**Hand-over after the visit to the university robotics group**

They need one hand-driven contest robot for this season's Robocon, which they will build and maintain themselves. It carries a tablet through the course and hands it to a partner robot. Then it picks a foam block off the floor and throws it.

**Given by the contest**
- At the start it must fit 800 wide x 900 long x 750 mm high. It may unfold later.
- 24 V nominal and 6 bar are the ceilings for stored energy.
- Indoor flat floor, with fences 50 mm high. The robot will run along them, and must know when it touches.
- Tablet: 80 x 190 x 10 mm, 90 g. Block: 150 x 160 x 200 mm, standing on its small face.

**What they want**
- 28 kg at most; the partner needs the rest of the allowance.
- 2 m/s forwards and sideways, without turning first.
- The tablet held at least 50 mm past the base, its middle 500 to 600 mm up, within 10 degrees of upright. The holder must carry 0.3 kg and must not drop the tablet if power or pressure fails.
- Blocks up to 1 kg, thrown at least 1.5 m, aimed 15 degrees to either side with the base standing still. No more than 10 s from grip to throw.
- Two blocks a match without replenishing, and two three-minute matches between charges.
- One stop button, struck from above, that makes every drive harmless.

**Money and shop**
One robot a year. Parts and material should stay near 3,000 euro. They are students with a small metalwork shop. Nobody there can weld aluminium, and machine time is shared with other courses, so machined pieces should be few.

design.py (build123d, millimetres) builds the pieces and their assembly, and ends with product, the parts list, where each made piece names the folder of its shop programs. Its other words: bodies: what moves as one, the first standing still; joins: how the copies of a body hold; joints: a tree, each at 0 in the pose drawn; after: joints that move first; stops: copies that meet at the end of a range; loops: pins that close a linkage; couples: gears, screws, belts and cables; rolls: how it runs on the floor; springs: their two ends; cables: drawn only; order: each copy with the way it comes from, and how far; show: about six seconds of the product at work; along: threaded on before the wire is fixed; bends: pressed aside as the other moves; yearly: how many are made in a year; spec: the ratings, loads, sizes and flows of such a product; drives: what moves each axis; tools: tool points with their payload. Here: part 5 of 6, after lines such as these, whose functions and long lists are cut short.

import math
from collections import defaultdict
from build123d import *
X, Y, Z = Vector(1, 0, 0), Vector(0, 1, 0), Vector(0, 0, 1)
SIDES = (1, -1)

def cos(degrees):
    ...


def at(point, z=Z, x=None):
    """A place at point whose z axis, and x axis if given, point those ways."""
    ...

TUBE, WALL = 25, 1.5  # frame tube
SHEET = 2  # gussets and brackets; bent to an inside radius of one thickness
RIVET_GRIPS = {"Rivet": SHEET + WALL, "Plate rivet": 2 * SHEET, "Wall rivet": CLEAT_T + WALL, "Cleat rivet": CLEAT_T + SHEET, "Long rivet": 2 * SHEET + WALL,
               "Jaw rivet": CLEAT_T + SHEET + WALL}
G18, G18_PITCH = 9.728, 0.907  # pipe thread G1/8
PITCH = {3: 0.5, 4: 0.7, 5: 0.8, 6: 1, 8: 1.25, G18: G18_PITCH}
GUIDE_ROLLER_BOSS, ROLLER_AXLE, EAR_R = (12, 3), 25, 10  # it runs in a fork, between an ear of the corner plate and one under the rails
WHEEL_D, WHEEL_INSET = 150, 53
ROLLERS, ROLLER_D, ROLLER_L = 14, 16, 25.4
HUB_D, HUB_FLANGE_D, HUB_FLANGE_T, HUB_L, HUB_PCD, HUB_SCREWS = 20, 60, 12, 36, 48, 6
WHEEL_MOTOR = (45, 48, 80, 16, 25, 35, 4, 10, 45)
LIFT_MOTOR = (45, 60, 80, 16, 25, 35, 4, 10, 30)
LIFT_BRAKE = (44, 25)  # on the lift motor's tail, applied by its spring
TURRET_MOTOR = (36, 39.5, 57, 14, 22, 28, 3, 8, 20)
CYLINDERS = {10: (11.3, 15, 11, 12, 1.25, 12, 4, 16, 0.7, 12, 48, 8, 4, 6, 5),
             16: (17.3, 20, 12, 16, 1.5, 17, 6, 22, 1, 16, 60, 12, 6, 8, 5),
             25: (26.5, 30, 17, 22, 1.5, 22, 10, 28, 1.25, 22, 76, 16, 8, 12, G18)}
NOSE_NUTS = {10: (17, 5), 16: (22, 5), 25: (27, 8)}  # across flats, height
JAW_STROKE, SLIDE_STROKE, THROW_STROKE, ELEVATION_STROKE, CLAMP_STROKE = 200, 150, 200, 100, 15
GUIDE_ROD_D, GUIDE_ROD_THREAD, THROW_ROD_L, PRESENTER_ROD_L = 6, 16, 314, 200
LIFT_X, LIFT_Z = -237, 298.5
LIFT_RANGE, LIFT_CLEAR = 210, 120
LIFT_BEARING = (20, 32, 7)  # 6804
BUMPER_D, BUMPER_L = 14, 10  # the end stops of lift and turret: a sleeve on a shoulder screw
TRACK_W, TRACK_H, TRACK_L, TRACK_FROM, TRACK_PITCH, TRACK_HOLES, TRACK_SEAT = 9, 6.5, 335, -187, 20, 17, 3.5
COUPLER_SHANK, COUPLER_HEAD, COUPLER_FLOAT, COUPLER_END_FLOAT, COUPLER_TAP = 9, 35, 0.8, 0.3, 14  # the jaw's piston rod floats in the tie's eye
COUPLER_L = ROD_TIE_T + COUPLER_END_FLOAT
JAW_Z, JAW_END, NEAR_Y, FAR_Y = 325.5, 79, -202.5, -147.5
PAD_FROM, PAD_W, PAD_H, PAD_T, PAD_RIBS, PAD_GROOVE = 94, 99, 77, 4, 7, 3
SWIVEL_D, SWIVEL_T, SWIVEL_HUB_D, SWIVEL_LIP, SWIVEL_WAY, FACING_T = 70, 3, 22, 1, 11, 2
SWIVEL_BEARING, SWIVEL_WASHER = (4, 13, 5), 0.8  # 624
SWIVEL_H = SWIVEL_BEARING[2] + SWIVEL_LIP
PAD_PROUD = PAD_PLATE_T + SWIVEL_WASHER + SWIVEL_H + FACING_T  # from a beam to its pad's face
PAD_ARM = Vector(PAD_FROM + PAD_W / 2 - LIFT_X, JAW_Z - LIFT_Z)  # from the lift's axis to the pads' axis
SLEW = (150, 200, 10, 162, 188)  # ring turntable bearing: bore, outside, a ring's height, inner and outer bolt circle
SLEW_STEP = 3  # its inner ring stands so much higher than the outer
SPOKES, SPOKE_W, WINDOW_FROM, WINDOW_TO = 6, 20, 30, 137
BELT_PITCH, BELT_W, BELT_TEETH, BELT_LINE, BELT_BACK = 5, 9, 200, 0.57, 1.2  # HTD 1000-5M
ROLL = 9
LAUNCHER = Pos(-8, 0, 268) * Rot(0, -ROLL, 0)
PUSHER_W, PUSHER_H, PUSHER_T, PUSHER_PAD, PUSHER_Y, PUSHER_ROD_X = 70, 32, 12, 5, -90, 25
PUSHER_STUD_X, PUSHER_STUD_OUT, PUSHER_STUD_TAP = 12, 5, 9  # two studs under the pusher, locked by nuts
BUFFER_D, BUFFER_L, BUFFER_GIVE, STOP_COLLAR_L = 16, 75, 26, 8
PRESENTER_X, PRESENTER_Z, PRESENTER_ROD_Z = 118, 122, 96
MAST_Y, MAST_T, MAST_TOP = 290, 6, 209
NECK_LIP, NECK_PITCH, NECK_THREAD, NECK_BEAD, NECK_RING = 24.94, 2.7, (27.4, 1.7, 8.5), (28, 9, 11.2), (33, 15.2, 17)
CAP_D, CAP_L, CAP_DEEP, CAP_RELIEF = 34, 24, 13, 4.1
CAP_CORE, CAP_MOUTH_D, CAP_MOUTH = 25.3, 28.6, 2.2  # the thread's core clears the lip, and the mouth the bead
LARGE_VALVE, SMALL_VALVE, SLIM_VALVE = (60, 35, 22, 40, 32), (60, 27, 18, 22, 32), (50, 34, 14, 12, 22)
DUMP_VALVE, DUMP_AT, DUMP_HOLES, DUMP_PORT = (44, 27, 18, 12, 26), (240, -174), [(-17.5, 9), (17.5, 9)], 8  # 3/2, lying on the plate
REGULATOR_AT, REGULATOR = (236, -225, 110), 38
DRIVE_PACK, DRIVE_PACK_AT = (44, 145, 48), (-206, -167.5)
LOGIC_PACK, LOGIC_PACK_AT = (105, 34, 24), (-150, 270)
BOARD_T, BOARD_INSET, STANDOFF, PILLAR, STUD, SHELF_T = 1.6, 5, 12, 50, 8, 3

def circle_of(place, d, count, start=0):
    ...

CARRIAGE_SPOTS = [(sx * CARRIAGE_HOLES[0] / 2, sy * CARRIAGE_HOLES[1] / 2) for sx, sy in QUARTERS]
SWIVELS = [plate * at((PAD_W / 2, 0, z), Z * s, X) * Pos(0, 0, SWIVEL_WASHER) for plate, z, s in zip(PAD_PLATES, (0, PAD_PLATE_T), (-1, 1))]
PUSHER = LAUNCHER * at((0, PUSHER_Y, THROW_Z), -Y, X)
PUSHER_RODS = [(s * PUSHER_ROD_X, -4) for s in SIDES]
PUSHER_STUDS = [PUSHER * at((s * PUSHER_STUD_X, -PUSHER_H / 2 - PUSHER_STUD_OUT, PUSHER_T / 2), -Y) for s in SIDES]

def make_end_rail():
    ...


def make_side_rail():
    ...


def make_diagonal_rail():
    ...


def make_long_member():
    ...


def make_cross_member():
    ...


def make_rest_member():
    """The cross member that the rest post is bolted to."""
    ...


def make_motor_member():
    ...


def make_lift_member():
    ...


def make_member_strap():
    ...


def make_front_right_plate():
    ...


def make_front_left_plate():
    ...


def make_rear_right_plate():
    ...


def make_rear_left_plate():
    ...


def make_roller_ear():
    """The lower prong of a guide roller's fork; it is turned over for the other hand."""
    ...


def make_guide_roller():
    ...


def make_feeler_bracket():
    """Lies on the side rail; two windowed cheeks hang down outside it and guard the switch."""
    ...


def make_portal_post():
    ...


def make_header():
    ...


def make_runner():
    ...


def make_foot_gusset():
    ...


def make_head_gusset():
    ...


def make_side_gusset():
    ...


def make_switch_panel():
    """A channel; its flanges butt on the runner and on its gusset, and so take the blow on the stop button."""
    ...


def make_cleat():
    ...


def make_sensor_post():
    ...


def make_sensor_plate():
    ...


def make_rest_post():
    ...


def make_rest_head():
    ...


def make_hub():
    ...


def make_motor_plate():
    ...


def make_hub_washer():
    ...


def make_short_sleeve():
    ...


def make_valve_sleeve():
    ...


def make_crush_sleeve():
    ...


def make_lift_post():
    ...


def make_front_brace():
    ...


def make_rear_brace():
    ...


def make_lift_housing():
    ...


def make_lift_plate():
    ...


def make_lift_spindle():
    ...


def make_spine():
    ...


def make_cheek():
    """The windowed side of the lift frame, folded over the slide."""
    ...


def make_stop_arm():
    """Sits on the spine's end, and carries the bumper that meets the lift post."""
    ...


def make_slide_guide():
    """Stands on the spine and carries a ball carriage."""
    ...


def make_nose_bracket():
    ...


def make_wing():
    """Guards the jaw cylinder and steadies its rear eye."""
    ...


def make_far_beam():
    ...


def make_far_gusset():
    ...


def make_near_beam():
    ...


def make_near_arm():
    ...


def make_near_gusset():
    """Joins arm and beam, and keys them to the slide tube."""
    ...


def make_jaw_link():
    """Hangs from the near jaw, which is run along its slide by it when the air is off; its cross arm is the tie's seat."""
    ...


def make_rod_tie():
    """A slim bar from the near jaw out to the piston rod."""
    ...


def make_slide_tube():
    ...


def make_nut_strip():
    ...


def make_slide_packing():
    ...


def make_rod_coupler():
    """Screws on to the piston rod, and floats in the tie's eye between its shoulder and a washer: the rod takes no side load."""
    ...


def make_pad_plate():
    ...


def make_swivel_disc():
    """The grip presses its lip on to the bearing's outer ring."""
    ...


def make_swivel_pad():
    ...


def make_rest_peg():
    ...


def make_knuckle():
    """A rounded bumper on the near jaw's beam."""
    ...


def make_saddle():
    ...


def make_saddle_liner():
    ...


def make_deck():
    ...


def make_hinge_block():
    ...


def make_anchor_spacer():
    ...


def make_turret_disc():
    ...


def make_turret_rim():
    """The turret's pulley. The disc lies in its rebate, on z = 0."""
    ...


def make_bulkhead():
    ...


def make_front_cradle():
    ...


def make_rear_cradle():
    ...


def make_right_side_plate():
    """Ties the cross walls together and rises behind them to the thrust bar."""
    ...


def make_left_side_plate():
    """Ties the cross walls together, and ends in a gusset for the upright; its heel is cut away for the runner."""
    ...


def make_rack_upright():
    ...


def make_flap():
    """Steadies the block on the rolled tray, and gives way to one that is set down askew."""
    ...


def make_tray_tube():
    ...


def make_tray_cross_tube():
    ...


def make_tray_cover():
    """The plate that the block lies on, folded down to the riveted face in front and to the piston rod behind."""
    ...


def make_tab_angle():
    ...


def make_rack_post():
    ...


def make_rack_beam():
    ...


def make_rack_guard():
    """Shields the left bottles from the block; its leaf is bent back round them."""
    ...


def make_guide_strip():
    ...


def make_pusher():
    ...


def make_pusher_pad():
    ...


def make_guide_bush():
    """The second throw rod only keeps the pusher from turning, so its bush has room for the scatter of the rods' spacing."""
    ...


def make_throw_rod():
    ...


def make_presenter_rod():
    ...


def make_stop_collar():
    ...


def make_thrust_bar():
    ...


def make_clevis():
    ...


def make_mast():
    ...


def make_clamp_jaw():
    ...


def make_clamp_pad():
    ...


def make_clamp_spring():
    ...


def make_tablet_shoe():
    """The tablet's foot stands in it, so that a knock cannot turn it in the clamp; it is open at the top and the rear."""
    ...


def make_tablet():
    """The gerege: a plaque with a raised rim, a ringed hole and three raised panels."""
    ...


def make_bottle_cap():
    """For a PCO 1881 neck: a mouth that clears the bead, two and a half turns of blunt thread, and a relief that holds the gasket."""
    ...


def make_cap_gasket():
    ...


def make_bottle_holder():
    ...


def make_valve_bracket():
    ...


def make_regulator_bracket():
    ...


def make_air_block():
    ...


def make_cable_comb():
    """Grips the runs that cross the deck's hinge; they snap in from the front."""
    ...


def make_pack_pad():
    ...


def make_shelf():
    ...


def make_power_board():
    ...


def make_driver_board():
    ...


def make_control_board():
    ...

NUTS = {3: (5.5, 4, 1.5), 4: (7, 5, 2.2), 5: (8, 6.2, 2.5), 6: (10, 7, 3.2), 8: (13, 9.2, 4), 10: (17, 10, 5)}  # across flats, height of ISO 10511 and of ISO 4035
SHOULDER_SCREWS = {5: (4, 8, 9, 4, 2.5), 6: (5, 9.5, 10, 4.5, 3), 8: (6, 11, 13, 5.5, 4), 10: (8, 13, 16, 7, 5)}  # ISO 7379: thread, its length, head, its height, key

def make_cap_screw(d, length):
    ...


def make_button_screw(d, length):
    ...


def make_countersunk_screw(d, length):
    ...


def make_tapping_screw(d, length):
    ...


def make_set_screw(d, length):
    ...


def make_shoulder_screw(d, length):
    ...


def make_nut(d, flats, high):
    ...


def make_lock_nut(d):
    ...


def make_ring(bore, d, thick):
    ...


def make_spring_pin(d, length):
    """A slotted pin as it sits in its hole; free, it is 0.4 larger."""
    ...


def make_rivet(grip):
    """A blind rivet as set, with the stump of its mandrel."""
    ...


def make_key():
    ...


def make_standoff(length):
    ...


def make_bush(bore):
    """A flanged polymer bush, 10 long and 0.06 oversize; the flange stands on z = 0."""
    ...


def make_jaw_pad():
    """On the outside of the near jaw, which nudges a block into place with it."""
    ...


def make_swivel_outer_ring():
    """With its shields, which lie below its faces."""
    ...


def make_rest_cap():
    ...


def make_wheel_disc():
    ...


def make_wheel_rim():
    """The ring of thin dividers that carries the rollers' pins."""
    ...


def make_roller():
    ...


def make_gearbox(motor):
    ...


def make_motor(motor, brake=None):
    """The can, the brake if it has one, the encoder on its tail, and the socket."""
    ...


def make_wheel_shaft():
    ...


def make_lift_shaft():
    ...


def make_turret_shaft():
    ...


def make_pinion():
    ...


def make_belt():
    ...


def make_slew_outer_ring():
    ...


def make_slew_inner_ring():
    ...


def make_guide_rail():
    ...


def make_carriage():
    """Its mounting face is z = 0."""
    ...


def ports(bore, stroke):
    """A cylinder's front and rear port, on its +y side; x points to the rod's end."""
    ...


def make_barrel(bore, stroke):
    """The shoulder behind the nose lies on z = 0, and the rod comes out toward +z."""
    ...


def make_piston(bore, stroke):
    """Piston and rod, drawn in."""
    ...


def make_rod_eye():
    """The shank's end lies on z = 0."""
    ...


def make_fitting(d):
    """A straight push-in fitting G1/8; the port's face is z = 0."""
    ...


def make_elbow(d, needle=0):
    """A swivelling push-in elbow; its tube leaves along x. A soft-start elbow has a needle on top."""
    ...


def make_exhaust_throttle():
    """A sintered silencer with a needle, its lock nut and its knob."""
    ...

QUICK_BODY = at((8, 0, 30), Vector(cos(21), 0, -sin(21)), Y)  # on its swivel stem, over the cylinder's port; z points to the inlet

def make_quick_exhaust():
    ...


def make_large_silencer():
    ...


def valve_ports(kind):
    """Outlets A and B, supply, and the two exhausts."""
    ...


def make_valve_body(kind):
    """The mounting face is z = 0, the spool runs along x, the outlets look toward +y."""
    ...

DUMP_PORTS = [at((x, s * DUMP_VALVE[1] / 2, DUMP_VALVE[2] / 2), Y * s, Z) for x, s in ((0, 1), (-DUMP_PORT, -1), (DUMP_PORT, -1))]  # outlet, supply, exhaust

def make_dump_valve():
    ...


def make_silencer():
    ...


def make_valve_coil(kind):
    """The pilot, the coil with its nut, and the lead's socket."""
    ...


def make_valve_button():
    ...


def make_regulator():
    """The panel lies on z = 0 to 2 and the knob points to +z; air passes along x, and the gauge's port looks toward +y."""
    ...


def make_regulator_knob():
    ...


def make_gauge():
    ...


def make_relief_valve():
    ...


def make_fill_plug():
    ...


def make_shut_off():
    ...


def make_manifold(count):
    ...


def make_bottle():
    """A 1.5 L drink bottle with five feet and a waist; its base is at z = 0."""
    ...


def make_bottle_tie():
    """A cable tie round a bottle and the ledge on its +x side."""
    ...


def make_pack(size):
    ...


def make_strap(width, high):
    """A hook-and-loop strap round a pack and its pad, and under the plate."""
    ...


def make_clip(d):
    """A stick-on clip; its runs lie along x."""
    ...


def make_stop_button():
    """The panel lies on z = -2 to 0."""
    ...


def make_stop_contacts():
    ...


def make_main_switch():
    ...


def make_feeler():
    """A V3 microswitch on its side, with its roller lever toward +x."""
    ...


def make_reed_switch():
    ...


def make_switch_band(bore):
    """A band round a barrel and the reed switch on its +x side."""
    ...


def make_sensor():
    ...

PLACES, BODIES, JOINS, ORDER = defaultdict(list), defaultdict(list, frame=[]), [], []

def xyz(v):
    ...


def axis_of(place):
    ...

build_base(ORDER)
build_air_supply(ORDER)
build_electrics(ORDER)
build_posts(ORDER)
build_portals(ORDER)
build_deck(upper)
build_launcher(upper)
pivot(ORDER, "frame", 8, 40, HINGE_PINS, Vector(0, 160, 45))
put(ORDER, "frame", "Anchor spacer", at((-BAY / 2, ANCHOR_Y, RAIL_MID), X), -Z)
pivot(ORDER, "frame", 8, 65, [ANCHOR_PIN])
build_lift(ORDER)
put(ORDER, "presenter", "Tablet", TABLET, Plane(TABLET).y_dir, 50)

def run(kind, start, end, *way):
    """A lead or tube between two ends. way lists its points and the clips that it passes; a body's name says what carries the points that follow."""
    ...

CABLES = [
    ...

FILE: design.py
    run("air 6", "base bottle", "store base", (-151, -306, 152), (-129, -312, 164), (-110, -294, 170), (-99, -255, 163), (-82, -214, 150), (-63, -187, 149), (-34, -147, 141),
        (14, -91, 126), (61, -28, 84), (81, 21, 60), (113, 92, 58), (135, 160, 65)),
    run("air 6", "store out", "regulator in", (189, 180, 64), (196, 115, 98), (217, 58, 110)),
    run("air 6", "regulator out", "dump P", (268, -236, 62), (247, -254, 58), (219, -249, 58), (205, -231, 58)),
    run("air 6", "dump A", "supply 6", (230, -152, 117)),
    # manifold to the valves
    run("air 6", "supply 2", "elevation P", (192, -206, 94)),
    run("air 6", "supply 3", "jaws P", (186, -194, 95)),
    run("air 6", "supply 4", "tray P", (186, -157, 93), (167, -136, 99), (141, -86, 73), (124, -4, 45), (136, 151, 104), (138, 173, 109), (137, 229, 120), (153, 252, 116),
        (176, 248, 105)),
    run("air 6", "supply 5", "presenter P", (185, -147, 88), (166, -138, 93), (143, -113, 83), (141, -70, 84), (145, 0, 101), (149, 120, 109), (153, 219, 119), (158, 240, 119),
        (174, 252, 113), (193, 245, 104)),
    run("air 6", "supply 1", "clamp P", (184, -230, 56), (164, -235, 56), (146, -217, 58), (141, -160, 61), (136, -85, 92), (162, -2, 108), (164, 110, 107), (155, 182, 109),
        (167, 238, 119), (191, 253, 115), (212, 246, 105)),
    run("air 6", "supply 0", "throw P", (189, -62, 56), (165, 0, 47), (152, 117, 91), (139, 174, 116), (116, 232, 117), (86, 259, 121), (39, 271, 138), (-25, 276, 135),
        "comb throw air", (-54, 281, 203), "turret", (-50, 308, 256), (-68, 330, 282), (-104, 325, 286), (-116, 306, 286), (-121, 286, 306)),
    # valves to the cylinders
    run("air 6", "throw B", "throw rear", (-131, 294, 414), (-117, 294, 428), (-88, 292, 434), (-52, 274, 429), (-36, 249, 424)),
    run("air 6", "throw A", "throw front", (-141, 232, 389), (-142, 205, 377), (-141, 184, 355), (-133, 166, 332), (-114, 130, 308), "throw clip 1", (-77, -2, 280), (-8, -19, 301),
        (44, -12, 323), (80, -14, 350), (70, -20, 404)),
    run("air 6", "elevation A", "elevation front", (189, -319, 109), (180, -328, 107), (167, -331, 102), (153, -327, 94), (140, -316, 87), (133, -299, 88), (126, -267, 110),
        (112, -206, 134), (117, -148, 160), (115, -108, 173), (104, -25, 166), "strut clip 2", (48, 116, 154), (13, 135, 140)),
    run("air 6", "elevation B", "elevation rear", (183, -329, 89), (158, -335, 82), (135, -314, 75), (127, -284, 81), (128, -251, 102), (124, -212, 124), (118, -114, 155), (112, -31, 163),
        "strut clip 1", (95, 95, 164), (80, 114, 140), (28, 121, 101), (-19, 153, 112)),
    run("air 4", "jaws A", "jaws front", (168, -317, 109), (156, -323, 109), (124, -305, 117), (83, -267, 142), (55, -235, 147), (15, -191, 139), (-40, -147, 138), (-63, -126, 159),
        "jaw clip 1", (-206, -98, 194), (-257, -108, 232), "lift"),
    run("air 4", "jaws B", "jaws rear", (169, -314, 91), (158, -320, 92), (146, -318, 94), (125, -293, 105), (84, -248, 142), (-34, -142, 148), "jaw clip 2", (-206, -92, 195),
        (-262, -98, 230), "lift", (-273, -92, 264), (-277, -62, 294)),
    run("air 4", "tray A", "tray rear", (127, 130, 139), (113, 199, 122), (99, 236, 121), (4, 266, 142), "comb tray rear", (-29, 285, 210), "turret", (-31, 303, 253), (-30, 260, 275),
        (-38, 223, 275), (-45, 190, 264), (-53, 173, 258), (-61, 151, 255), (-52, 136, 258), (-36, 139, 263)),
    run("air 4", "tray B", "tray front", (161, 133, 114), (127, 133, 132), (117, 185, 132), (86, 231, 130), (10, 258, 138), "comb tray front", (-37, 285, 210), "turret",
        (-39, 304, 252), (-37, 261, 274), (-38, 186, 264), (-37, 147, 267), (-31, 106, 267)),
    run("air 4", "presenter A", "presenter front", (176, 137, 117), (131, 122, 138), (115, 132, 144), (105, 176, 141), (100, 195, 137), (90, 218, 136), (63, 259, 143),
        "comb presenter front", (45, 282, 208), "turret", (51, 299, 253), (93, 233, 271), "presenter clip 2", (96, 222, 353)),
    run("air 4", "presenter B", "presenter rear", (122, 126, 136), (80, 203, 129), "comb presenter rear", (36, 283, 208), "turret", (42, 301, 252), (92, 228, 267), "presenter clip 1",
        (88, 149, 365), (107, 86, 366)),
    run("air 4", "clamp A", "clamp front", (176, 126, 118), (116, 123, 144), (90, 198, 144), (74, 253, 144), "comb clamp front", (60, 284, 210), "turret", (64, 302, 248),
        (95, 248, 273), "clamp clip 2", (98, 215, 344), (101, 171, 370), (104, 151, 392), (103, 157, 415), "presenter", (100, 186, 429), (99, 192, 432), (93, 236, 448)),
    run("air 4", "clamp B", "clamp rear", (119, 121, 132), (72, 233, 138), "comb clamp rear", (52, 283, 208), "turret", (57, 302, 249), (93, 244, 267), "clamp clip 1", (87, 217, 342),
        (98, 164, 366), (102, 138, 401), "presenter"),
    # drive rail
    run("plus", "drive pack plus", "power pack plus", (-197, -256, 82), (-182, -258, 98), (-172, -240, 119), (-168, -217, 116)),
    run("minus", "drive pack minus", "power pack minus", (-204, -257, 98), (-192, -255, 115), (-179, -227, 126), (-171, -208, 116)),
    run("feed", "power driver 1", "driver 1 supply", (-149, -215, 104), (-145, -248, 129), (-129, -251, 150), (-109, -237, 149)),
    run("feed", "power driver 2", "driver 2 supply", (-124, -212, 121), (-93, -218, 142), (-57, -223, 150), (-36, -225, 142)),
    run("feed", "power driver 3", "driver 3 supply", (-128, -204, 114), (-104, -213, 152), (-1, -221, 160), (33, -224, 149)),
    # motors
    run("power", "driver 1 motor A", "left motor", (-71, -179, 141), (-66, -159, 146), (-71, -126, 129), (-54, -32, 88)),
    run("power", "driver 1 motor B", "lift motor", (-72, -144, 158), (-89, -101, 166), (-127, -45, 185), (-149, 49, 209), (-192, 153, 209), (-203, 192, 187), (-218, 207, 189),
        (-229, 210, 198), "post clip 1", (-234, 238, 260), (-237, 327, 263), (-235, 397, 251), (-231, 419, 278)),
    run("power", "driver 2 motor A", "rear motor", (-10, -169, 148), (-9, -119, 141), (25, -70, 122), (62, -14, 79), (74, 37, 59), (47, 85, 53)),
    run("power", "driver 2 motor B", "front motor", (-1, -251, 145), (-3, -205, 144), (-2, -168, 148), (-2, -122, 151), (-2, -82, 136), (1, -71, 103), (3, -89, 83)),
    run("power", "driver 3 motor A", "right motor", (75, -184, 134), (75, -174, 146), (75, -158, 149), (76, -84, 128), (58, -11, 86)),

    run("power", "driver 3 motor B", "turret motor", (82, -254, 145), (102, -214, 140), (107, -189, 139), (109, -144, 141), (109, -1, 160), (110, 43, 168), (115, 101, 181),
        "runner clip 1", (115, 191, 193), (120, 217, 187), (134, 228, 199), (145, 217, 211), "deck clip 1", (132, 144, 200), (124, 124, 168), (141, 112, 134), (165, 106, 90),
        (177, 96, 83), (187, 84, 91)),
    # encoders
    run("signal", "driver 1 encoder A", "left encoder", (-46, -195, 132), (-48, -184, 136), (-52, -165, 128), (-56, -152, 125), (-60, -137, 123), (-63, -88, 117)),
    run("signal", "driver 1 encoder B", "lift encoder", (-67, -197, 144), (-84, -130, 155), (-133, -38, 191), (-157, 55, 206), (-208, 175, 204), (-218, 211, 192), "post clip 2",
        (-241, 287, 268), (-240, 395, 266), (-238, 410, 284)),
    run("signal", "driver 2 encoder A", "rear encoder", (24, -185, 139), (6, -140, 142), (13, -83, 133), (60, 13, 69), (54, 61, 61)),
    run("signal", "driver 2 encoder B", "front encoder", (30, -192, 139), (3, -105, 126), (4, -78, 121), (9, -71, 103), (0, -112, 79)),
    run("signal", "driver 3 encoder A", "right encoder", (103, -190, 136), (103, -154, 140), (100, -124, 134), (65, -46, 103)),
    run("signal", "driver 3 encoder B", "turret encoder", (107, -234, 142), (109, -131, 156), (104, -77, 161), (100, 37, 165), (111, 99, 177), (115, 130, 186), "runner clip 2",
        (119, 208, 182), (123, 226, 183), (134, 238, 194), (146, 231, 206), "deck", (152, 207, 212), "deck clip 2", (138, 131, 179), (150, 114, 130), (163, 109, 99), (176, 91, 88)),
    # logic rail and stop button
    run("ribbon", "control driver 1", "driver 1 ribbon", (-42, -188, 147)),
    run("ribbon", "control driver 2", "driver 2 ribbon", (23, -190, 136)),
    run("ribbon", "control driver 3", "driver 3 ribbon", (75, -171, 140), (100, -216, 137)),
    run("signal", "logic pack", "control pack", (-77, 250, 61), (-82, 147, 53), (-81, 94, 54), (-80, 45, 60), (-69, -11, 88), (-64, -44, 113), (-54, -68, 138), (-44, -82, 136)),
    run("signal", "control main", "main switch logic", (16, -58, 146), (90, 82, 169), (106, 240, 166)),
    run("signal", "control stop", "stop contact 1", (-9, -81, 134), (14, -48, 143), (71, 57, 155), (123, 248, 151), (166, 294, 147)),
    run("signal", "power stop", "stop contact 2", (-142, -218, 106), (-84, -146, 136), (37, -13, 137), (110, 239, 140), (143, 287, 140)),
    run("signal", "stop link", "main switch drive", (154, 312, 128), (133, 298, 130), (131, 297, 165)),
    # valve coils and the lift's brake
    run("signal", "control elevation", "elevation coil", (128, -188, 132), (165, -217, 157)),
    run("signal", "control jaws", "jaws coil", (65, -101, 137), (87, -144, 128), (117, -172, 127), (146, -200, 138)),
    run("signal", "control clamp", "clamp coil", (59, -67, 143), (67, -26, 115), (78, 31, 87), (142, 181, 95), (198, 241, 149)),
    run("signal", "control presenter", "presenter coil", (52, -68, 139), (76, 4, 102), (100, 78, 94), (115, 107, 99), (140, 150, 114), (148, 166, 118), (175, 225, 133)),
    run("signal", "control tray", "tray coil", (56, -42, 138), (81, 21, 107), (100, 74, 103), (138, 153, 117), (150, 183, 120), (165, 219, 128), (178, 233, 156)),
    run("signal", "control throw", "throw coil", (38, -67, 140), (80, 34, 103), (98, 109, 103), (96, 160, 114), (51, 231, 134), (-39, 267, 149), "comb throw coil", (-69, 281, 209),
        "turret", (-64, 295, 246), (-91, 310, 276), (-130, 300, 275), (-142, 263, 276), (-125, 235, 308)),
    run("signal", "control dump", "dump coil", (10, -86, 137), (81, -95, 140), (202, -127, 64)),
    run("signal", "control brake", "lift brake", (-4, -83, 131), (-14, -64, 135), (-56, -36, 155), (-115, 62, 180), (-167, 137, 214), (-185, 189, 209), (-213, 196, 201), "brake clip 2",
        (-220, 214, 248), (-235, 300, 272), (-235, 401, 260), (-239, 421, 285)),
    # sensors
    run("signal", "control feeler left", "feeler left", (-57, -136, 133), (-68, -146, 136), (-81, -145, 133), (-127, -111, 106), (-147, -102, 99), (-210, -86, 81), (-275, -82, 62),
        (-308, -66, 55), (-322, -40, 39)),
    run("signal", "control feeler right", "feeler right", (88, -118, 136), (105, -131, 129), (173, -108, 73), (303, -66, 56), (322, -40, 39)),
    run("sensor", "control block", "block sensor", (-69, -165, 141), (-87, -214, 149), (-102, -250, 135), (-135, -262, 123), (-180, -262, 123), (-203, -258, 112), (-224, -242, 82),
        (-241, -251, 67)),
    run("signal", "control deck down", "deck down", (89, -127, 140), (78, -79, 131), (67, 8, 133), (45, 104, 134), (-16, 137, 106), "strut"),
    run("signal", "control jaws open", "jaws open", (22, -147, 143), (-1, -140, 155), (-21, -132, 162), "reed clip 1", (-206, -86, 198), (-256, -97, 234), "lift", (-269, -101, 267)),
    run("signal", "control tray out", "tray out", (75, -57, 134), (79, 106, 129), (72, 179, 129), (20, 233, 133), "comb tray reed", (-19, 283, 210), "turret", (-16, 306, 250),
        (-15, 240, 273), (15, 191, 270), (15, 61, 275)),
    run("signal", "control pusher home", "pusher home", (90, -109, 135), (93, -59, 119), (86, 23, 130), (84, 92, 132), (77, 160, 133), (23, 229, 136), (7, 250, 143), (-9, 271, 159),
        "comb throw reed", (-12, 284, 210), "turret", (-8, 306, 250), (-9, 295, 288), (-29, 272, 325), (-35, 251, 358), (-50, 253, 380), (-55, 249, 405), (-46, 215, 428),
        (-36, 172, 441), (-32, 149, 435), (-31, 149, 415)),
]


def copies(name, piece):
    return [place * piece for place in PLACES[name]]


if __name__ == "__main__":
    assembly = Compound(children=[
        *copies("End rail", make_end_rail()),  # End rail
        *copies("Long member", make_long_member()),  # Long member
        *copies("Diagonal rail", make_diagonal_rail()),  # Diagonal rail
        *copies("Side rail", make_side_rail()),  # Side rail
        *copies("Cross member", make_cross_member()),  # Cross member
        *copies("Rest member", make_rest_member()),  # Rest member
        *copies("Lift member", make_lift_member()),  # Lift member
        *copies("Motor member", make_motor_member()),  # Motor member
        *copies("Front right plate", make_front_right_plate()),  # Front right plate
        *copies("Front left plate", make_front_left_plate()),  # Front left plate
        *copies("Rear right plate", make_rear_right_plate()),  # Rear right plate
        *copies("Rear left plate", make_rear_left_plate()),  # Rear left plate
        *copies("Member strap", make_member_strap()),  # Member strap
        *copies("Roller ear", make_roller_ear()),  # Roller ear
        *copies("Rivet", make_rivet(RIVET_GRIPS["Rivet"])),  # Rivet
        *copies("Crush sleeve", make_crush_sleeve()),  # Crush sleeve
        *copies("Motor plate", make_motor_plate()),  # Motor plate
        *copies("Wheel gearbox", make_gearbox(WHEEL_MOTOR)),  # Wheel gearbox
        *copies("Wheel motor", make_motor(WHEEL_MOTOR)),  # Wheel motor
        *copies("Wheel shaft", make_wheel_shaft()),  # Wheel shaft
        *copies("Countersunk screw M4x10", make_countersunk_screw(4, 10)),  # Countersunk screw M4x10
        *copies("Key", make_key()),  # Key
        *copies("Hub", make_hub()),  # Hub
        *copies("Wheel disc", make_wheel_disc()),  # Wheel disc
        *copies("Wheel rim", make_wheel_rim()),  # Wheel rim
        *copies("Roller", make_roller()),  # Roller
        *copies("Button screw M4x16", make_button_screw(4, 16)),  # Button screw M4x16
        *copies("Hub washer", make_hub_washer()),  # Hub washer
        *copies("Cap screw M4x12", make_cap_screw(4, 12)),  # Cap screw M4x12
        *copies("Cap screw M5x30", make_cap_screw(5, 30)),  # Cap screw M5x30
        *copies("Washer M5", make_ring(5.3, 10, 1)),  # Washer M5
        *copies("Guide roller", make_guide_roller()),  # Guide roller
        *copies("Shoulder screw 6x25", make_shoulder_screw(6, ROLLER_AXLE)),  # Shoulder screw 6x25
        *copies("Lock nut M5", make_lock_nut(5)),  # Lock nut M5
        *copies("Feeler bracket", make_feeler_bracket()),  # Feeler bracket
        *copies("Feeler switch", make_feeler()),  # Feeler switch
        *copies("Cap screw M3x18", make_cap_screw(3, 18)),  # Cap screw M3x18
        *copies("Lock nut M3", make_lock_nut(3)),  # Lock nut M3
        *copies("Supply manifold", make_manifold(5)),  # Supply manifold
        *copies("Dump valve", make_dump_valve()),  # Dump valve
        *copies("Dump valve coil", make_valve_coil(DUMP_VALVE)),  # Dump valve coil
        *copies("Soft-start elbow", make_elbow(6, 10)),  # Soft-start elbow
        *copies("Silencer", make_silencer()),  # Silencer
        *copies("Cap screw M3x12", make_cap_screw(3, 12)),  # Cap screw M3x12
        *copies("Valve bracket", make_valve_bracket()),  # Valve bracket
        *copies("Regulator bracket", make_regulator_bracket()),  # Regulator bracket
        *copies("Plate rivet", make_rivet(RIVET_GRIPS["Plate rivet"])),  # Plate rivet
        *copies("Large valve", make_valve_body(LARGE_VALVE)),  # Large valve
        *copies("Large valve coil", make_valve_coil(LARGE_VALVE)),  # Large valve coil
        *copies("Large valve button", make_valve_button()),  # Large valve button
        *copies("Fitting 6 mm", make_fitting(6)),  # Fitting 6 mm
        *copies("Exhaust throttle", make_exhaust_throttle()),  # Exhaust throttle
        *copies("Small valve", make_valve_body(SMALL_VALVE)),  # Small valve
        *copies("Small valve coil", make_valve_coil(SMALL_VALVE)),  # Small valve coil
        *copies("Small valve button", make_valve_button()),  # Small valve button
        *copies("Fitting 4 mm", make_fitting(4)),  # Fitting 4 mm
        *copies("Cap screw M3x50", make_cap_screw(3, 50)),  # Cap screw M3x50
        *copies("Cap screw M3x60", make_cap_screw(3, 60)),  # Cap screw M3x60
        *copies("Regulator", make_regulator()),  # Regulator
        *copies("Elbow 6 mm", make_elbow(6)),  # Elbow 6 mm
        *copies("Gauge", make_gauge()),  # Gauge
        *copies("Regulator nut", make_nut(28, 34, 6)),  # Regulator nut
        *copies("Regulator knob", make_regulator_knob()),  # Regulator knob
        *copies("Air block", make_air_block()),  # Air block
        *copies("Relief valve", make_relief_valve()),  # Relief valve
        *copies("Fill plug", make_fill_plug()),  # Fill plug
        *copies("Shut-off valve", make_shut_off()),  # Shut-off valve
        *copies("Button screw M4x10", make_button_screw(4, 10)),  # Button screw M4x10
        *copies("Pack pad", make_pack_pad()),  # Pack pad
        *copies("Drive pack", make_pack(DRIVE_PACK)),  # Drive pack
        *copies("Drive pack strap", make_strap(DRIVE_PACK[0], DRIVE_PACK[2])),  # Drive pack strap
        *copies("Logic pack", make_pack(LOGIC_PACK)),  # Logic pack
        *copies("Logic pack strap", make_strap(*LOGIC_PACK[1:])),  # Logic pack strap
        *copies("Standoff", make_standoff(STANDOFF)),  # Standoff
        *copies("Power board", make_power_board()),  # Power board
        *copies("Cap screw M3x6", make_cap_screw(3, 6)),  # Cap screw M3x6
        *copies("Pillar", make_standoff(PILLAR)),  # Pillar
        *copies("Shelf", make_shelf()),  # Shelf
        *copies("Cap screw M3x8", make_cap_screw(3, 8)),  # Cap screw M3x8
        *copies("Driver board", make_driver_board()),  # Driver board
        *copies("Control board", make_control_board()),  # Control board
        *copies("Sensor post", make_sensor_post()),  # Sensor post
        *copies("Cleat", make_cleat()),  # Cleat
        *copies("Sensor plate", make_sensor_plate()),  # Sensor plate
        *copies("Wall rivet", make_rivet(RIVET_GRIPS["Wall rivet"])),  # Wall rivet
        *copies("Block sensor", make_sensor()),  # Block sensor
        *copies("Rest post", make_rest_post()),  # Rest post
        *copies("Rest head", make_rest_head()),  # Rest head
        *copies("Button screw M4x35", make_button_screw(4, 35)),  # Button screw M4x35
        *copies("Lock nut M4", make_lock_nut(4)),  # Lock nut M4
        *copies("Rest cap", make_rest_cap()),  # Rest cap
        *copies("Cap screw M4x60", make_cap_screw(4, 60)),  # Cap screw M4x60
        *copies("Lift post", make_lift_post()),  # Lift post
        *copies("Front brace", make_front_brace()),  # Front brace
        *copies("Rear brace", make_rear_brace()),  # Rear brace
        *copies("Cable clip", make_clip(4.5)),  # Cable clip
        *copies("Cleat rivet", make_rivet(RIVET_GRIPS["Cleat rivet"])),  # Cleat rivet
        *copies("Long rivet", make_rivet(RIVET_GRIPS["Long rivet"])),  # Long rivet
        *copies("Portal post", make_portal_post()),  # Portal post
        *copies("Header", make_header()),  # Header
        *copies("Runner", make_runner()),  # Runner
        *copies("Saddle liner", make_saddle_liner()),  # Saddle liner
        *copies("Saddle", make_saddle()),  # Saddle
        *copies("Cap screw M5x55", make_cap_screw(5, 55)),  # Cap screw M5x55
        *copies("Bottle holder", make_bottle_holder()),  # Bottle holder
        *copies("Cap screw M4x40", make_cap_screw(4, 40)),  # Cap screw M4x40
        *copies("Bottle", make_bottle()),  # Bottle
        *copies("Cap gasket", make_cap_gasket()),  # Cap gasket
        *copies("Bottle cap", make_bottle_cap()),  # Bottle cap
        *copies("Bottle tie", make_bottle_tie()),  # Bottle tie
        *copies("Tube clip", make_clip(6)),  # Tube clip
        *copies("Foot gusset", make_foot_gusset()),  # Foot gusset
        *copies("Head gusset", make_head_gusset()),  # Head gusset
        *copies("Side gusset", make_side_gusset()),  # Side gusset
        *copies("Cable comb", make_cable_comb()),  # Cable comb
        *copies("Tapping screw 3.5x13", make_tapping_screw(3.5, 13)),  # Tapping screw 3.5x13
        *copies("Switch panel", make_switch_panel()),  # Switch panel
        *copies("Stop button", make_stop_button()),  # Stop button
        *copies("Stop button nut", make_ring(22, 29, 6)),  # Stop button nut
        *copies("Stop contacts", make_stop_contacts()),  # Stop contacts
        *copies("Main switch", make_main_switch()),  # Main switch
        *copies("Switch nut", make_nut(6, 8, 2)),  # Switch nut
        *copies("Deck", make_deck()),  # Deck
        *copies("Slew outer ring", make_slew_outer_ring()),  # Slew outer ring
        *copies("Slew inner ring", make_slew_inner_ring()),  # Slew inner ring
        *copies("Turret gearbox", make_gearbox(TURRET_MOTOR)),  # Turret gearbox
        *copies("Turret motor", make_motor(TURRET_MOTOR)),  # Turret motor
        *copies("Turret shaft", make_turret_shaft()),  # Turret shaft
        *copies("Countersunk screw M3x10", make_countersunk_screw(3, 10)),  # Countersunk screw M3x10
        *copies("Hinge block", make_hinge_block()),  # Hinge block
        *copies("Countersunk screw M4x12", make_countersunk_screw(4, 12)),  # Countersunk screw M4x12
        *copies("Bush 8 mm", make_bush(8)),  # Bush 8 mm
        *copies("Elevation cylinder", make_barrel(25, ELEVATION_STROKE)),  # Elevation cylinder
        *copies("Elevation piston", make_piston(25, ELEVATION_STROKE)),  # Elevation piston
        *copies("Rod nut M10", make_nut(10, 17, NUTS[10][2])),  # Rod nut M10
        *copies("Rod eye", make_rod_eye()),  # Rod eye
        *copies("Reed switch", make_reed_switch()),  # Reed switch
        *copies("Switch band 25 mm", make_switch_band(25)),  # Switch band 25 mm
        *copies("Switch band 16 mm", make_switch_band(16)),  # Switch band 16 mm
        *copies("Shoulder screw 10x40", make_shoulder_screw(10, 40)),  # Shoulder screw 10x40
        *copies("Washer M8", make_ring(8.4, 16, 1.6)),  # Washer M8
        *copies("Lock nut M8", make_lock_nut(8)),  # Lock nut M8
        *copies("Stop bumper", make_ring(6, BUMPER_D, BUMPER_L)),  # Stop bumper
        *copies("Shoulder screw 6x10", make_shoulder_screw(6, BUMPER_L)),  # Shoulder screw 6x10
        *copies("Turret rim", make_turret_rim()),  # Turret rim
        *copies("Turret disc", make_turret_disc()),  # Turret disc
        *copies("Cap screw M3x25", make_cap_screw(3, 25)),  # Cap screw M3x25
        *copies("Pinion", make_pinion()),  # Pinion
        *copies("Set screw M4x8", make_set_screw(4, 8)),  # Set screw M4x8
        *copies("Belt", make_belt()),  # Belt
        *copies("Thin nut M5", make_nut(5, *NUTS[5][::2])),  # Thin nut M5
        *copies("Bulkhead", make_bulkhead()),  # Bulkhead
        *copies("Front cradle", make_front_cradle()),  # Front cradle
        *copies("Rear cradle", make_rear_cradle()),  # Rear cradle
        *copies("Cap screw M4x16", make_cap_screw(4, 16)),  # Cap screw M4x16
        *copies("Slide cylinder", make_barrel(16, SLIDE_STROKE)),  # Slide cylinder
        *copies("Slide piston", make_piston(16, SLIDE_STROKE)),  # Slide piston
        *copies("Nose nut M16", make_nut(16, *NOSE_NUTS[16])),  # Nose nut M16
        *copies("Elbow 4 mm", make_elbow(4)),  # Elbow 4 mm
        *copies("Rack post", make_rack_post()),  # Rack post
        *copies("Short sleeve", make_short_sleeve()),  # Short sleeve
        *copies("Valve sleeve", make_valve_sleeve()),  # Valve sleeve
        *copies("Thin nut M6", make_nut(6, *NUTS[6][::2])),  # Thin nut M6
        *copies("Tray cover", make_tray_cover()),  # Tray cover
        *copies("Tray tube", make_tray_tube()),  # Tray tube
        *copies("Tray cross tube", make_tray_cross_tube()),  # Tray cross tube
        *copies("Tab angle", make_tab_angle()),  # Tab angle
        *copies("Rack beam", make_rack_beam()),  # Rack beam
        *copies("Bush 6 mm", make_bush(6)),  # Bush 6 mm
        *copies("Guide bush", make_guide_bush()),  # Guide bush
        *copies("Buffer", make_ring(6.5, BUFFER_D, BUFFER_L)),  # Buffer
        *copies("Button screw M4x25", make_button_screw(4, 25)),  # Button screw M4x25
        *copies("Rack guard", make_rack_guard()),  # Rack guard
        *copies("Guide strip", make_guide_strip()),  # Guide strip
        *copies("Throw cylinder", make_barrel(25, THROW_STROKE)),  # Throw cylinder
        *copies("Throw piston", make_piston(25, THROW_STROKE)),  # Throw piston
        *copies("Clevis", make_clevis()),  # Clevis
        *copies("Shoulder screw 8x30", make_shoulder_screw(8, 30)),  # Shoulder screw 8x30
        *copies("Washer M6", make_ring(6.4, 12, 1.6)),  # Washer M6
        *copies("Lock nut M6", make_lock_nut(6)),  # Lock nut M6
        *copies("Nose nut M22", make_nut(22, *NOSE_NUTS[25])),  # Nose nut M22
        *copies("Quick exhaust", make_quick_exhaust()),  # Quick exhaust
        *copies("Large silencer", make_large_silencer()),  # Large silencer
        *copies("Pusher", make_pusher()),  # Pusher
        *copies("Set screw M3x12", make_set_screw(3, 12)),  # Set screw M3x12
        *copies("Throw rod", make_throw_rod()),  # Throw rod
        *copies("Pusher pad", make_pusher_pad()),  # Pusher pad
        *copies("Stop collar", make_stop_collar()),  # Stop collar
        *copies("Right side plate", make_right_side_plate()),  # Right side plate
        *copies("Left side plate", make_left_side_plate()),  # Left side plate
        *copies("Rack upright", make_rack_upright()),  # Rack upright
        *copies("Slim valve", make_valve_body(SLIM_VALVE)),  # Slim valve
        *copies("Slim valve coil", make_valve_coil(SLIM_VALVE)),  # Slim valve coil
        *copies("Cap screw M3x35", make_cap_screw(3, 35)),  # Cap screw M3x35
        *copies("Button screw M3x8", make_button_screw(3, 8)),  # Button screw M3x8
        *copies("Flap", make_flap()),  # Flap
        *copies("Cap screw M3x30", make_cap_screw(3, 30)),  # Cap screw M3x30
        *copies("Thrust bar", make_thrust_bar()),  # Thrust bar
        *copies("Cap screw M4x20", make_cap_screw(4, 20)),  # Cap screw M4x20
        *copies("Cap screw M6x30", make_cap_screw(6, 30)),  # Cap screw M6x30
        *copies("Bottle manifold", make_manifold(3)),  # Bottle manifold
        *copies("Mast", make_mast()),  # Mast
        *copies("Tablet shoe", make_tablet_shoe()),  # Tablet shoe
        *copies("Presenter rod", make_presenter_rod()),  # Presenter rod
        *copies("Bush 5 mm", make_bush(5)),  # Bush 5 mm
        *copies("Clamp cylinder", make_barrel(10, CLAMP_STROKE)),  # Clamp cylinder
        *copies("Clamp piston", make_piston(10, CLAMP_STROKE)),  # Clamp piston
        *copies("Nose nut M12", make_nut(12, *NOSE_NUTS[10])),  # Nose nut M12
        *copies("Clamp pad", make_clamp_pad()),  # Clamp pad
        *copies("Thin nut M3", make_nut(3, *NUTS[3][::2])),  # Thin nut M3
        *copies("Thin nut M4", make_nut(4, *NUTS[4][::2])),  # Thin nut M4
        *copies("Clamp jaw", make_clamp_jaw()),  # Clamp jaw
        *copies("Clamp spring", make_clamp_spring()),  # Clamp spring
        *copies("Shoulder screw 5x55", make_shoulder_screw(5, 55)),  # Shoulder screw 5x55
        *copies("Shoulder screw 8x40", make_shoulder_screw(8, 40)),  # Shoulder screw 8x40
        *copies("Anchor spacer", make_anchor_spacer()),  # Anchor spacer
        *copies("Shoulder screw 8x65", make_shoulder_screw(8, 65)),  # Shoulder screw 8x65
        *copies("Lift plate", make_lift_plate()),  # Lift plate
        *copies("Lift gearbox", make_gearbox(LIFT_MOTOR)),  # Lift gearbox
        *copies("Lift motor", make_motor(LIFT_MOTOR, LIFT_BRAKE)),  # Lift motor
        *copies("Lift shaft", make_lift_shaft()),  # Lift shaft
        *copies("Lift spindle", make_lift_spindle()),  # Lift spindle
        *copies("Lift bearing outer ring", make_ring(24, *LIFT_BEARING[1:])),  # Lift bearing outer ring
        *copies("Lift bearing inner ring", make_ring(LIFT_BEARING[0], 23.8, LIFT_BEARING[2])),  # Lift bearing inner ring
        *copies("Spindle pin", make_spring_pin(4.02, 22)),  # Spindle pin
        *copies("Lift housing", make_lift_housing()),  # Lift housing
        *copies("Cap screw M5x35", make_cap_screw(5, 35)),  # Cap screw M5x35
        *copies("Spine", make_spine()),  # Spine
        *copies("Slide guide", make_slide_guide()),  # Slide guide
        *copies("Carriage", make_carriage()),  # Carriage
        *copies("Cap screw M5x40", make_cap_screw(5, 40)),  # Cap screw M5x40
        *copies("Far beam", make_far_beam()),  # Far beam
        *copies("Far gusset", make_far_gusset()),  # Far gusset
        *copies("Knuckle", make_knuckle()),  # Knuckle
        *copies("Tapping screw 3.5x9.5", make_tapping_screw(3.5, 9.5)),  # Tapping screw 3.5x9.5
        *copies("Pad plate", make_pad_plate()),  # Pad plate
        *copies("Jaw pad", make_jaw_pad()),  # Jaw pad
        *copies("Jaw rivet", make_rivet(RIVET_GRIPS["Jaw rivet"])),  # Jaw rivet
        *copies("Rest peg", make_rest_peg()),  # Rest peg
        *copies("Button screw M5x12", make_button_screw(5, 12)),  # Button screw M5x12
        *copies("Swivel disc", make_swivel_disc()),  # Swivel disc
        *copies("Swivel bearing outer ring", make_swivel_outer_ring()),  # Swivel bearing outer ring
        *copies("Swivel bearing inner ring", make_ring(SWIVEL_BEARING[0], 6.9, SWIVEL_BEARING[2])),  # Swivel bearing inner ring
        *copies("Swivel pad", make_swivel_pad()),  # Swivel pad
        *copies("Washer M4", make_ring(4.3, 9, SWIVEL_WASHER)),  # Washer M4
        *copies("Cap screw M5x60", make_cap_screw(5, 60)),  # Cap screw M5x60
        *copies("Cheek", make_cheek()),  # Cheek
        *copies("Nose bracket", make_nose_bracket()),  # Nose bracket
        *copies("Jaw cylinder", make_barrel(16, JAW_STROKE)),  # Jaw cylinder
        *copies("Jaw piston", make_piston(16, JAW_STROKE)),  # Jaw piston
        *copies("Wing", make_wing()),  # Wing
        *copies("Near arm", make_near_arm()),  # Near arm
        *copies("Near beam", make_near_beam()),  # Near beam
        *copies("Near gusset", make_near_gusset()),  # Near gusset
        *copies("Rod coupler", make_rod_coupler()),  # Rod coupler
        *copies("Jaw link", make_jaw_link()),  # Jaw link
        *copies("Rod tie", make_rod_tie()),  # Rod tie
        *copies("Button screw M4x40", make_button_screw(4, 40)),  # Button screw M4x40
        *copies("Large washer M6", make_ring(6.4, 18, 1.6)),  # Large washer M6
        *copies("Cap screw M6x12", make_cap_screw(6, 12)),  # Cap screw M6x12
        *copies("Slide tube", make_slide_tube()),  # Slide tube
        *copies("Nut strip", make_nut_strip()),  # Nut strip
        *copies("Guide rail", make_guide_rail()),  # Guide rail
        *copies("Slide packing", make_slide_packing()),  # Slide packing
        *copies("Cap screw M4x35", make_cap_screw(4, 35)),  # Cap screw M4x35
        *copies("Stop arm", make_stop_arm()),  # Stop arm
        *copies("Cap screw M5x45", make_cap_screw(5, 45)),  # Cap screw M5x45
        *copies("Tablet", make_tablet()),  # Tablet
    ])


# ================================================================ the product
def made(material, finish, *names, **more):
    return {name: {"folder": name.lower().replace(" ", "_"), "material": material, "finish": finish, **more} for name in names}


def bought(what, material, finish, grams, *threads, **more):
    return {"bought": what, "material": material, "finish": finish, "grams": grams, **({"threads": list(threads)} if threads else {}), **more}


def thread(male, d, place, start, end, pitch=None):
    """A thread along the z of place."""
    return {"male": male, "d": d, "pitch": pitch or PITCH[d], "from": xyz((place * Pos(0, 0, start)).position), "to": xyz((place * Pos(0, 0, end)).position)}


def standard(name):
    """The entry of a screw, nut or washer, by its name."""
    kind, _, size = name.rpartition(" ")
    if kind == "Shoulder screw":
        d, length = map(int, size.split("x"))
        m, long = SHOULDER_SCREWS[d][:2]
        return bought(f"shoulder screw ISO 7379 {d} x {length}, M{m}", "alloy steel 12.9", "blackened steel", round(0.0062 * d * d * (length + 18)), thread(True, m, Pos(), -length, -length - long))
    return {"bought": f"{STANDARDS[kind]} {size}", **({"finish": "zinc steel"} if kind == "Button screw" else {})}


def gear_motor_entries(kind, motor, what, grams, *shaft_threads):
    holes = [thread(False, motor[6], place, 0, -8) for place in circle_of(Pos(), motor[5], 4, 45)]
    return {f"{kind} gearbox": bought(what, "steel and zinc", "steel", grams[0], *holes), f"{kind} motor": bought(what, "steel and copper", "black paint", grams[1]),
            f"{kind} shaft": bought(what, "steel C45", "steel", grams[2], *shaft_threads)}


def cylinder_entries(kind, bore, stroke, grams, by_nose=True):
    size, what = CYLINDERS[bore], f"round air cylinder ISO 6432 {bore} x {stroke}, magnetic piston, {round(0.6 * math.pi * bore**2 / 4)} N at 6 bar"
    air = [thread(False, size[14], port, 0, -7 if bore > 16 else -4.5) for port in ports(bore, stroke)]
    return {f"{kind} cylinder": bought(what, "stainless steel 304 and aluminium", "stainless steel", grams[0], *[thread(True, size[3], Pos(), 0, size[5], size[4])] * by_nose, *air),
            f"{kind} piston": bought(what, "stainless steel", "chrome", grams[1], thread(True, size[6], Pos(), size[7], size[7] + size[9], size[8]))}


def valve_entries(size, kind, flow, grams):
    what = f"pneumatic solenoid valve 5/2, G1/8, {flow} L/min, 12 V DC 2.5 W"
    return {f"{size} valve": bought(what, "aluminium", "aluminium", grams[0], *[thread(False, G18, port, 0, -7) for port in valve_ports(kind)]),
            f"{size} valve coil": bought(what, "pa6 over copper", "black plastic", grams[1]), f"{size} valve button": bought(what, "pa6", "red plastic", 0.1)}


def slide(name, on, moves, place, low, high):
    return {"name": name, "type": "slide", "on": on, "moves": moves, "at": xyz(place.position), "axis": xyz(axis_of(place)), "range": [low, high]}


def air_drive(joint, kind, copy, bore, speed, pulls=False):
    """Rated at 5 bar and 85% efficiency; the peak is the force at 6 bar."""
    area = math.pi * (bore**2 - pulls * CYLINDERS[bore][6] ** 2) / 4
    return {"joint": joint, "by": [f"{kind} cylinder-{copy}", f"{kind} piston-{copy}"], "rated": round(0.5 * 0.85 * area), "peak": round(0.6 * area), "speed": speed}


STANDARDS = {"Cap screw": "ISO4762", "Button screw": "ISO7380", "Countersunk screw": "ISO10642", "Tapping screw": "TAPPING", "Set screw": "ISO4026",
             "Lock nut": "ISO10511", "Thin nut": "ISO4035", "Washer": "ISO7089", "Shoulder screw": None}
PIPE, ROD_THREAD = thread(True, G18, Pos(), 0, -6), thread(True, GUIDE_ROD_D, Pos(), 0, -GUIDE_ROD_THREAD)
WHEEL_NAME = f"single-row omni wheel {WHEEL_D} mm, {ROLLERS} free rollers, bore {HUB_D}, six holes on {HUB_PCD}, 150 N"
SLEW_NAME, REGULATOR_NAME = "aluminium ring turntable bearing 200 x 150, steel balls, tapped M4, 600 N", "air pressure regulator G1/8, 0.5 to 8 bar, panel mount"
SLIM_NAME = "pneumatic solenoid valve 5/2, 14 wide, G1/8, 780 L/min, 12 V DC 1 W"
DUMP_NAME = "pneumatic solenoid valve 3/2, G1/8, 12 V DC 2.5 W, closed and venting at rest"
JAW_POINT = xyz((SWIVELS[1] * Pos(0, 0, SWIVEL_H + FACING_T)).position)

# The pads take the block above its middle, so it hangs upright while the lift carries it over the top. The turret has swung the tray
# under the pads' arc by then: the lift stands the block on the middle of the tray, and only then do the jaws open.
# Foam holds on the tray's roll by a friction of 0.16, and has 0.5 or more
BLOCK, GRIP_HEIGHT = (150, 160, 200), 140
TRAY_MIDDLE = LAUNCHER * Pos(0, -275, TUBE / 2 + SHEET)
PAD_ANGLE = math.degrees(math.atan2(PAD_ARM.Y, PAD_ARM.X))
LIFT_PICK = round(180 - PAD_ANGLE + math.degrees(math.asin((LIFT_Z - GRIP_HEIGHT) / PAD_ARM.length)), 1)
LIFT_SET_DOWN = round(math.degrees(math.asin((TRAY_MIDDLE.position.Z + GRIP_HEIGHT / cos(ROLL) - LIFT_Z) / PAD_ARM.length)) - PAD_ANGLE, 1)
JAW_GRIP = round(BLOCK[1] - (FAR_Y - NEAR_Y - TUBE - 2 * PAD_PROUD), 1)
PARKED = {"lift": LIFT_CLEAR, "jaws": JAW_STROKE}  # the pose in which lift and jaws leave deck and turret their whole ranges

product = {
    "name": "Robocon manual robot with block thrower",
    "yearly": 1,
    "pieces": {
        **made("aluminium 6063-T6", "aluminium", "End rail", "Side rail", "Diagonal rail", "Long member", "Cross member", "Rest member", "Motor member", "Lift member", "Portal post", "Header", "Runner", "Cleat",
               "Sensor post", "Rest post", "Lift post", "Spine", "Far beam", "Near beam", "Near arm", "Saddle", "Tray tube", "Tray cross tube", "Tab angle", "Rack post", "Rack upright"),
        **made("aluminium 5052-H32", "aluminium", "Front right plate", "Front left plate", "Rear right plate", "Rear left plate", "Feeler bracket", "Foot gusset", "Head gusset", "Side gusset",
               "Switch panel", "Sensor plate", "Rest head", "Front brace", "Rear brace", "Cheek", "Nose bracket", "Wing", "Far gusset", "Near gusset", "Right side plate", "Left side plate",
               "Tray cover", "Valve bracket", "Regulator bracket", "Member strap", "Roller ear", "Slide packing"),
        **made("aluminium 6061-T6", "aluminium", "Hub", "Motor plate", "Crush sleeve", "Short sleeve", "Valve sleeve", "Lift housing", "Lift plate", "Pad plate", "Deck", "Hinge block", "Anchor spacer", "Turret disc",
               "Rack beam", "Thrust bar", "Clevis", "Clamp jaw", "Air block", "Slide guide", "Nut strip", "Stop arm", "Rod tie", "Swivel disc", "Rest peg"),
        **made("aluminium 5052-H32", "#a0a088 paint", "Jaw link"),
        **made("aluminium 6061-T6", "black anodised aluminium", "Bottle cap", threads=[thread(False, NECK_THREAD[0], Pos(), CAP_MOUTH, CAP_DEEP - CAP_RELIEF, NECK_PITCH)]),

        **made("aluminium 6061-T6", "aluminium", "Pusher", threads=[*[thread(False, GUIDE_ROD_D, Pos(rod), 0, PUSHER_T) for rod in PUSHER_RODS],
               *[thread(False, 3, PUSHER.inverse() * stud, -PUSHER_STUD_OUT, -PUSHER_STUD_OUT - PUSHER_STUD_TAP) for stud in PUSHER_STUDS]]),
        **made("aluminium 6061-T6", "aluminium", "Mast", threads=[thread(False, GUIDE_ROD_D, Pos(0, PRESENTER_ROD_Z), 0, MAST_T)]),
        **made("aluminium 7075-T6", "aluminium", "Lift spindle", "Hub washer"),
        **made("aluminium 7075-T6", "aluminium", "Rod coupler", threads=[thread(False, CYLINDERS[16][6], Pos(0, 0, z), 0, COUPLER_TAP) for z in (-COUPLER_HEAD, COUPLER_L - COUPLER_TAP)]),
        **made("aluminium 7075-T6", "aluminium", "Stop collar", threads=[thread(False, GUIDE_ROD_D, Pos(), 0, STOP_COLLAR_L)]),
        **made("stainless steel 304", "stainless steel", "Presenter rod", threads=[ROD_THREAD]),
        **made("stainless steel 304", "stainless steel", "Throw rod", threads=[ROD_THREAD, thread(True, GUIDE_ROD_D, Pos(0, 0, -THROW_ROD_L), 0, GUIDE_ROD_THREAD)]),
        **made("stainless steel 304", "stainless steel", "Slide tube"),
        **made("spring steel", "steel", "Clamp spring"),
        **made("acetal (POM)", "#dcdadc plastic", "Guide roller"),
        **made("rubber NBR", "#3c3a3c rubber", "Swivel pad", "Pusher pad", "Clamp pad", "Cap gasket", "Pack pad"),
        **made("PA12", "black plastic", "Front cradle", "Rear cradle", "Bottle holder", "Saddle liner", "Knuckle", "Cable comb", "Turret rim"),
        **made("PA12", "light grey plastic", "Bulkhead", "Tablet shoe"),
        **made("acetal (POM)", "#8a8ca4 plastic", "Guide strip"),
        **made("acetal (POM)", "black plastic", "Guide bush"),
        **made("PC", "clear", "Shelf"),
        **made("PET", "clear", "Rack guard"),
        **made("PET", "#8c98b4 plastic", "Flap", flexible=True),
        **made("FR4", "green plastic", "Power board", "Driver board", "Control board"),
        **{name: standard(name) for name in PLACES if name.rpartition(" ")[0] in STANDARDS},
        **{name: bought(f"blind rivet 3.2 x {8 if grip < 5 else 10}, dome, aluminium", "aluminium AlMg3.5", "aluminium", 0.35, set=True) for name, grip in RIVET_GRIPS.items()},
        "Tablet": bought("game tablet (gerege), from the contest's organisers", "foam board", "#a89c48 plastic", 90, prop=True),
        "Wheel disc": bought(WHEEL_NAME, "pa6", "#dcdadc plastic", 94),
        "Wheel rim": bought(WHEEL_NAME, "pa6 and steel", "#6c6c70 plastic", 50),
        "Roller": bought(WHEEL_NAME, "polyurethane on acetal", "#909090 plastic", 5.4),
        "Spindle pin": bought("slotted spring pin ISO 8752 4 x 22, 11 kN in double shear", "spring steel", "blackened steel", 1.4),
        "Buffer": bought(f"polyurethane spring 80 Shore A, {BUFFER_D} x 6.5 x {BUFFER_L}, 1 kN and 13 J at {BUFFER_GIVE} mm", "polyurethane rubber", "black rubber", 15),
        "Stop bumper": bought(f"polyurethane bumper sleeve 90 Shore A, {BUMPER_D} x 6 x {BUMPER_L}", "polyurethane rubber", "black rubber", 1.5),
        "Large washer M6": bought("large washer ISO 7093 M6", "steel", "zinc steel", 2.8),
        "Guide rail": bought(f"miniature profile rail, size 9 (MGN9), {TRACK_L} long", "stainless steel", "ground steel", round(0.38 * TRACK_L)),
        "Carriage": bought("ball carriage for a miniature profile rail, size 9 (MGN9C), static 2.5 kN and 11 N m", "stainless steel", "ground steel", 16,
                           *[thread(False, 3, Pos(spot), 0, 3) for spot in CARRIAGE_SPOTS]),
        **{name: bought(f"self-adhesive clip for two {d} mm runs", "pa6", "black plastic", 1) for name, d in (("Cable clip", 4.5), ("Tube clip", 6))},
        "Key": bought("parallel key DIN 6885 A 3 x 3 x 16", "steel C45", "steel", 1.1),
        **{f"Nose nut M{CYLINDERS[bore][3]}": bought(f"cylinder nose nut M{CYLINDERS[bore][3]} x {CYLINDERS[bore][4]}", "steel", "zinc steel", grams,
                                                     thread(False, CYLINDERS[bore][3], Pos(), 0, NOSE_NUTS[bore][1], CYLINDERS[bore][4])) for bore, grams in ((10, 5), (16, 9), (25, 16))},
        "Rod nut M10": {"bought": "ISO4035 M10x1.25"},
        "Rod eye": bought("female rod end M10 x 1.25, bore 10, 14 kN", "steel", "zinc steel", 70, thread(False, 10, Pos(), 0, 20, 1.25)),
        **{name: bought(f"male-female hexagon standoff M3 x {length} + {STUD}, brass", "brass", "brass", round(0.2 * length + 0.2, 1), thread(True, 3, Pos(), 0, -STUD), thread(False, 3, Pos(), length, length - 7))
           for name, length in (("Standoff", STANDOFF), ("Pillar", PILLAR))},
        **{f"Bush {d} mm": bought(f"flanged plain bush {d} x {d + 2} x 10, plastic", "iglidur", "black plastic", 0.5) for d in (5, 6, 8)},
        "Rest cap": bought("rubber plug for 25 x 25 tube", "rubber", "black rubber", 12),
        "Jaw pad": bought(f"self-adhesive ribbed rubber pad {PAD_W} x {PAD_H} x {PAD_T}", "rubber", "#3c3a3c rubber", 35),
        "Swivel bearing outer ring": {"bought": "BEARING 624"},
        "Swivel bearing inner ring": {"bought": "BEARING 624"},
        "Lift bearing outer ring": {"bought": "BEARING 6804"},
        "Lift bearing inner ring": {"bought": "BEARING 6804"},
        "Slew outer ring": bought(SLEW_NAME, "aluminium", "aluminium", 185, *[thread(False, 4, place, 0, SLEW[2]) for place in circle_of(Pos(), SLEW[4], 4)]),
        "Slew inner ring": bought(SLEW_NAME, "aluminium and steel", "aluminium", 195, *[thread(False, 4, place, 0, SLEW[2]) for place in circle_of(Pos(0, 0, SLEW_STEP), SLEW[3], SPOKES)]),
        **gear_motor_entries("Wheel", WHEEL_MOTOR, "planetary gear motor 45 mm, 24 V 80 W, 19:1, 1.7 N m at 340 rpm, encoder", (330, 440, 32), thread(False, 4, Pos(), WHEEL_MOTOR[8], WHEEL_MOTOR[8] - 10)),
        **gear_motor_entries("Lift", LIFT_MOTOR, "planetary gear motor 45 mm, 24 V 80 W, 139:1, 9 N m at 48 rpm, encoder, cross-drilled shaft, spring-applied brake 0.12 N m 12 V 5 W",
                             (420, 570, 22)),
        **gear_motor_entries("Turret", TURRET_MOTOR, "planetary gear motor 36 mm, 24 V 25 W, 51:1, 1.5 N m at 110 rpm, encoder", (200, 220, 10)),
        "Pinion": bought("timing pulley HTD 5M, 20 teeth, 9 mm belt, bore 8", "aluminium", "aluminium", 26, thread(False, 4, at((0, 0, 0), X), 4, 13)),
        "Belt": bought(f"timing belt round-tooth 5 mm, 9 wide, endless, {BELT_TEETH * BELT_PITCH} long, {BELT_TEETH} teeth", "rubber", "black rubber", 32, flexible=True),
        **cylinder_entries("Jaw", 16, JAW_STROKE, (118, 66)),
        **cylinder_entries("Slide", 16, SLIDE_STROKE, (105, 55)),
        **cylinder_entries("Throw", 25, THROW_STROKE, (250, 190)),
        **cylinder_entries("Elevation", 25, ELEVATION_STROKE, (200, 130), by_nose=False),
        **cylinder_entries("Clamp", 10, CLAMP_STROKE, (30, 8)),
        **valve_entries("Large", LARGE_VALVE, 900, (95, 85)),
        **valve_entries("Small", SMALL_VALVE, 600, (58, 63)),
        "Slim valve": bought(SLIM_NAME, "aluminium", "black paint", 55, *[thread(False, G18, port, 0, -7) for port in valve_ports(SLIM_VALVE)]),
        "Slim valve coil": bought(SLIM_NAME, "pa6 over copper", "black plastic", 25),
        "Dump valve": bought(DUMP_NAME, "aluminium", "aluminium", 51, *[thread(False, G18, port, 0, -7) for port in DUMP_PORTS]),
        "Dump valve coil": bought(DUMP_NAME, "pa6 over copper", "black plastic", 55),
        "Soft-start elbow": bought("soft-start fitting G1/8, 6 mm tube, swivelling, free in reverse, 10 bar", "brass and pbt", "nickel", 30, PIPE),
        "Silencer": bought("sintered exhaust silencer G1/8", "bronze", "bronze", 6, PIPE),
        **{f"Fitting {d} mm": bought(f"short push-in connector G1/8 for {d} mm air tube, 10 bar", "brass", "nickel", 8, PIPE) for d in (4, 6)},
        "Elbow 4 mm": bought("push-in elbow M5, 4 mm tube, swivelling, 10 bar", "brass and pbt", "#3c48a8 plastic", 5, thread(True, 5, Pos(), 0, -4)),
        "Elbow 6 mm": bought("push-in elbow G1/8, 6 mm tube, swivelling, 10 bar", "brass and pbt", "#3c48a8 plastic", 11, PIPE),
        "Exhaust throttle": bought("sintered exhaust silencer G1/8 with throttle needle and lock nut", "bronze", "bronze", 8, PIPE),
        "Large silencer": bought("plastic exhaust silencer G1/8, high flow", "PP", "#3858d0 plastic", 9, PIPE),
        "Quick exhaust": bought("quick-exhaust valve G1/8 on a swivel stem", "brass", "nickel", 75, PIPE, *[thread(False, G18, QUICK_BODY, s * 22, s * 15) for s in SIDES]),
        "Regulator": bought(REGULATOR_NAME, "aluminium", "aluminium", 130, thread(True, 28, Pos(), 0, 10, 1),
                            *[thread(False, G18, at(Vector(0, 0, -20) + way * REGULATOR / 2, way), 0, -7) for way in (X, -X, Y)]),
        "Regulator knob": bought(REGULATOR_NAME, "acetal", "black plastic", 15),
        "Regulator nut": bought("panel nut M28 x 1", "acetal", "black plastic", 3, thread(False, 28, Pos(), 0, 6, 1)),
        "Gauge": bought("back-entry pressure gauge 40 mm, 10 bar, G1/8", "steel and brass", "black paint", 50, PIPE),
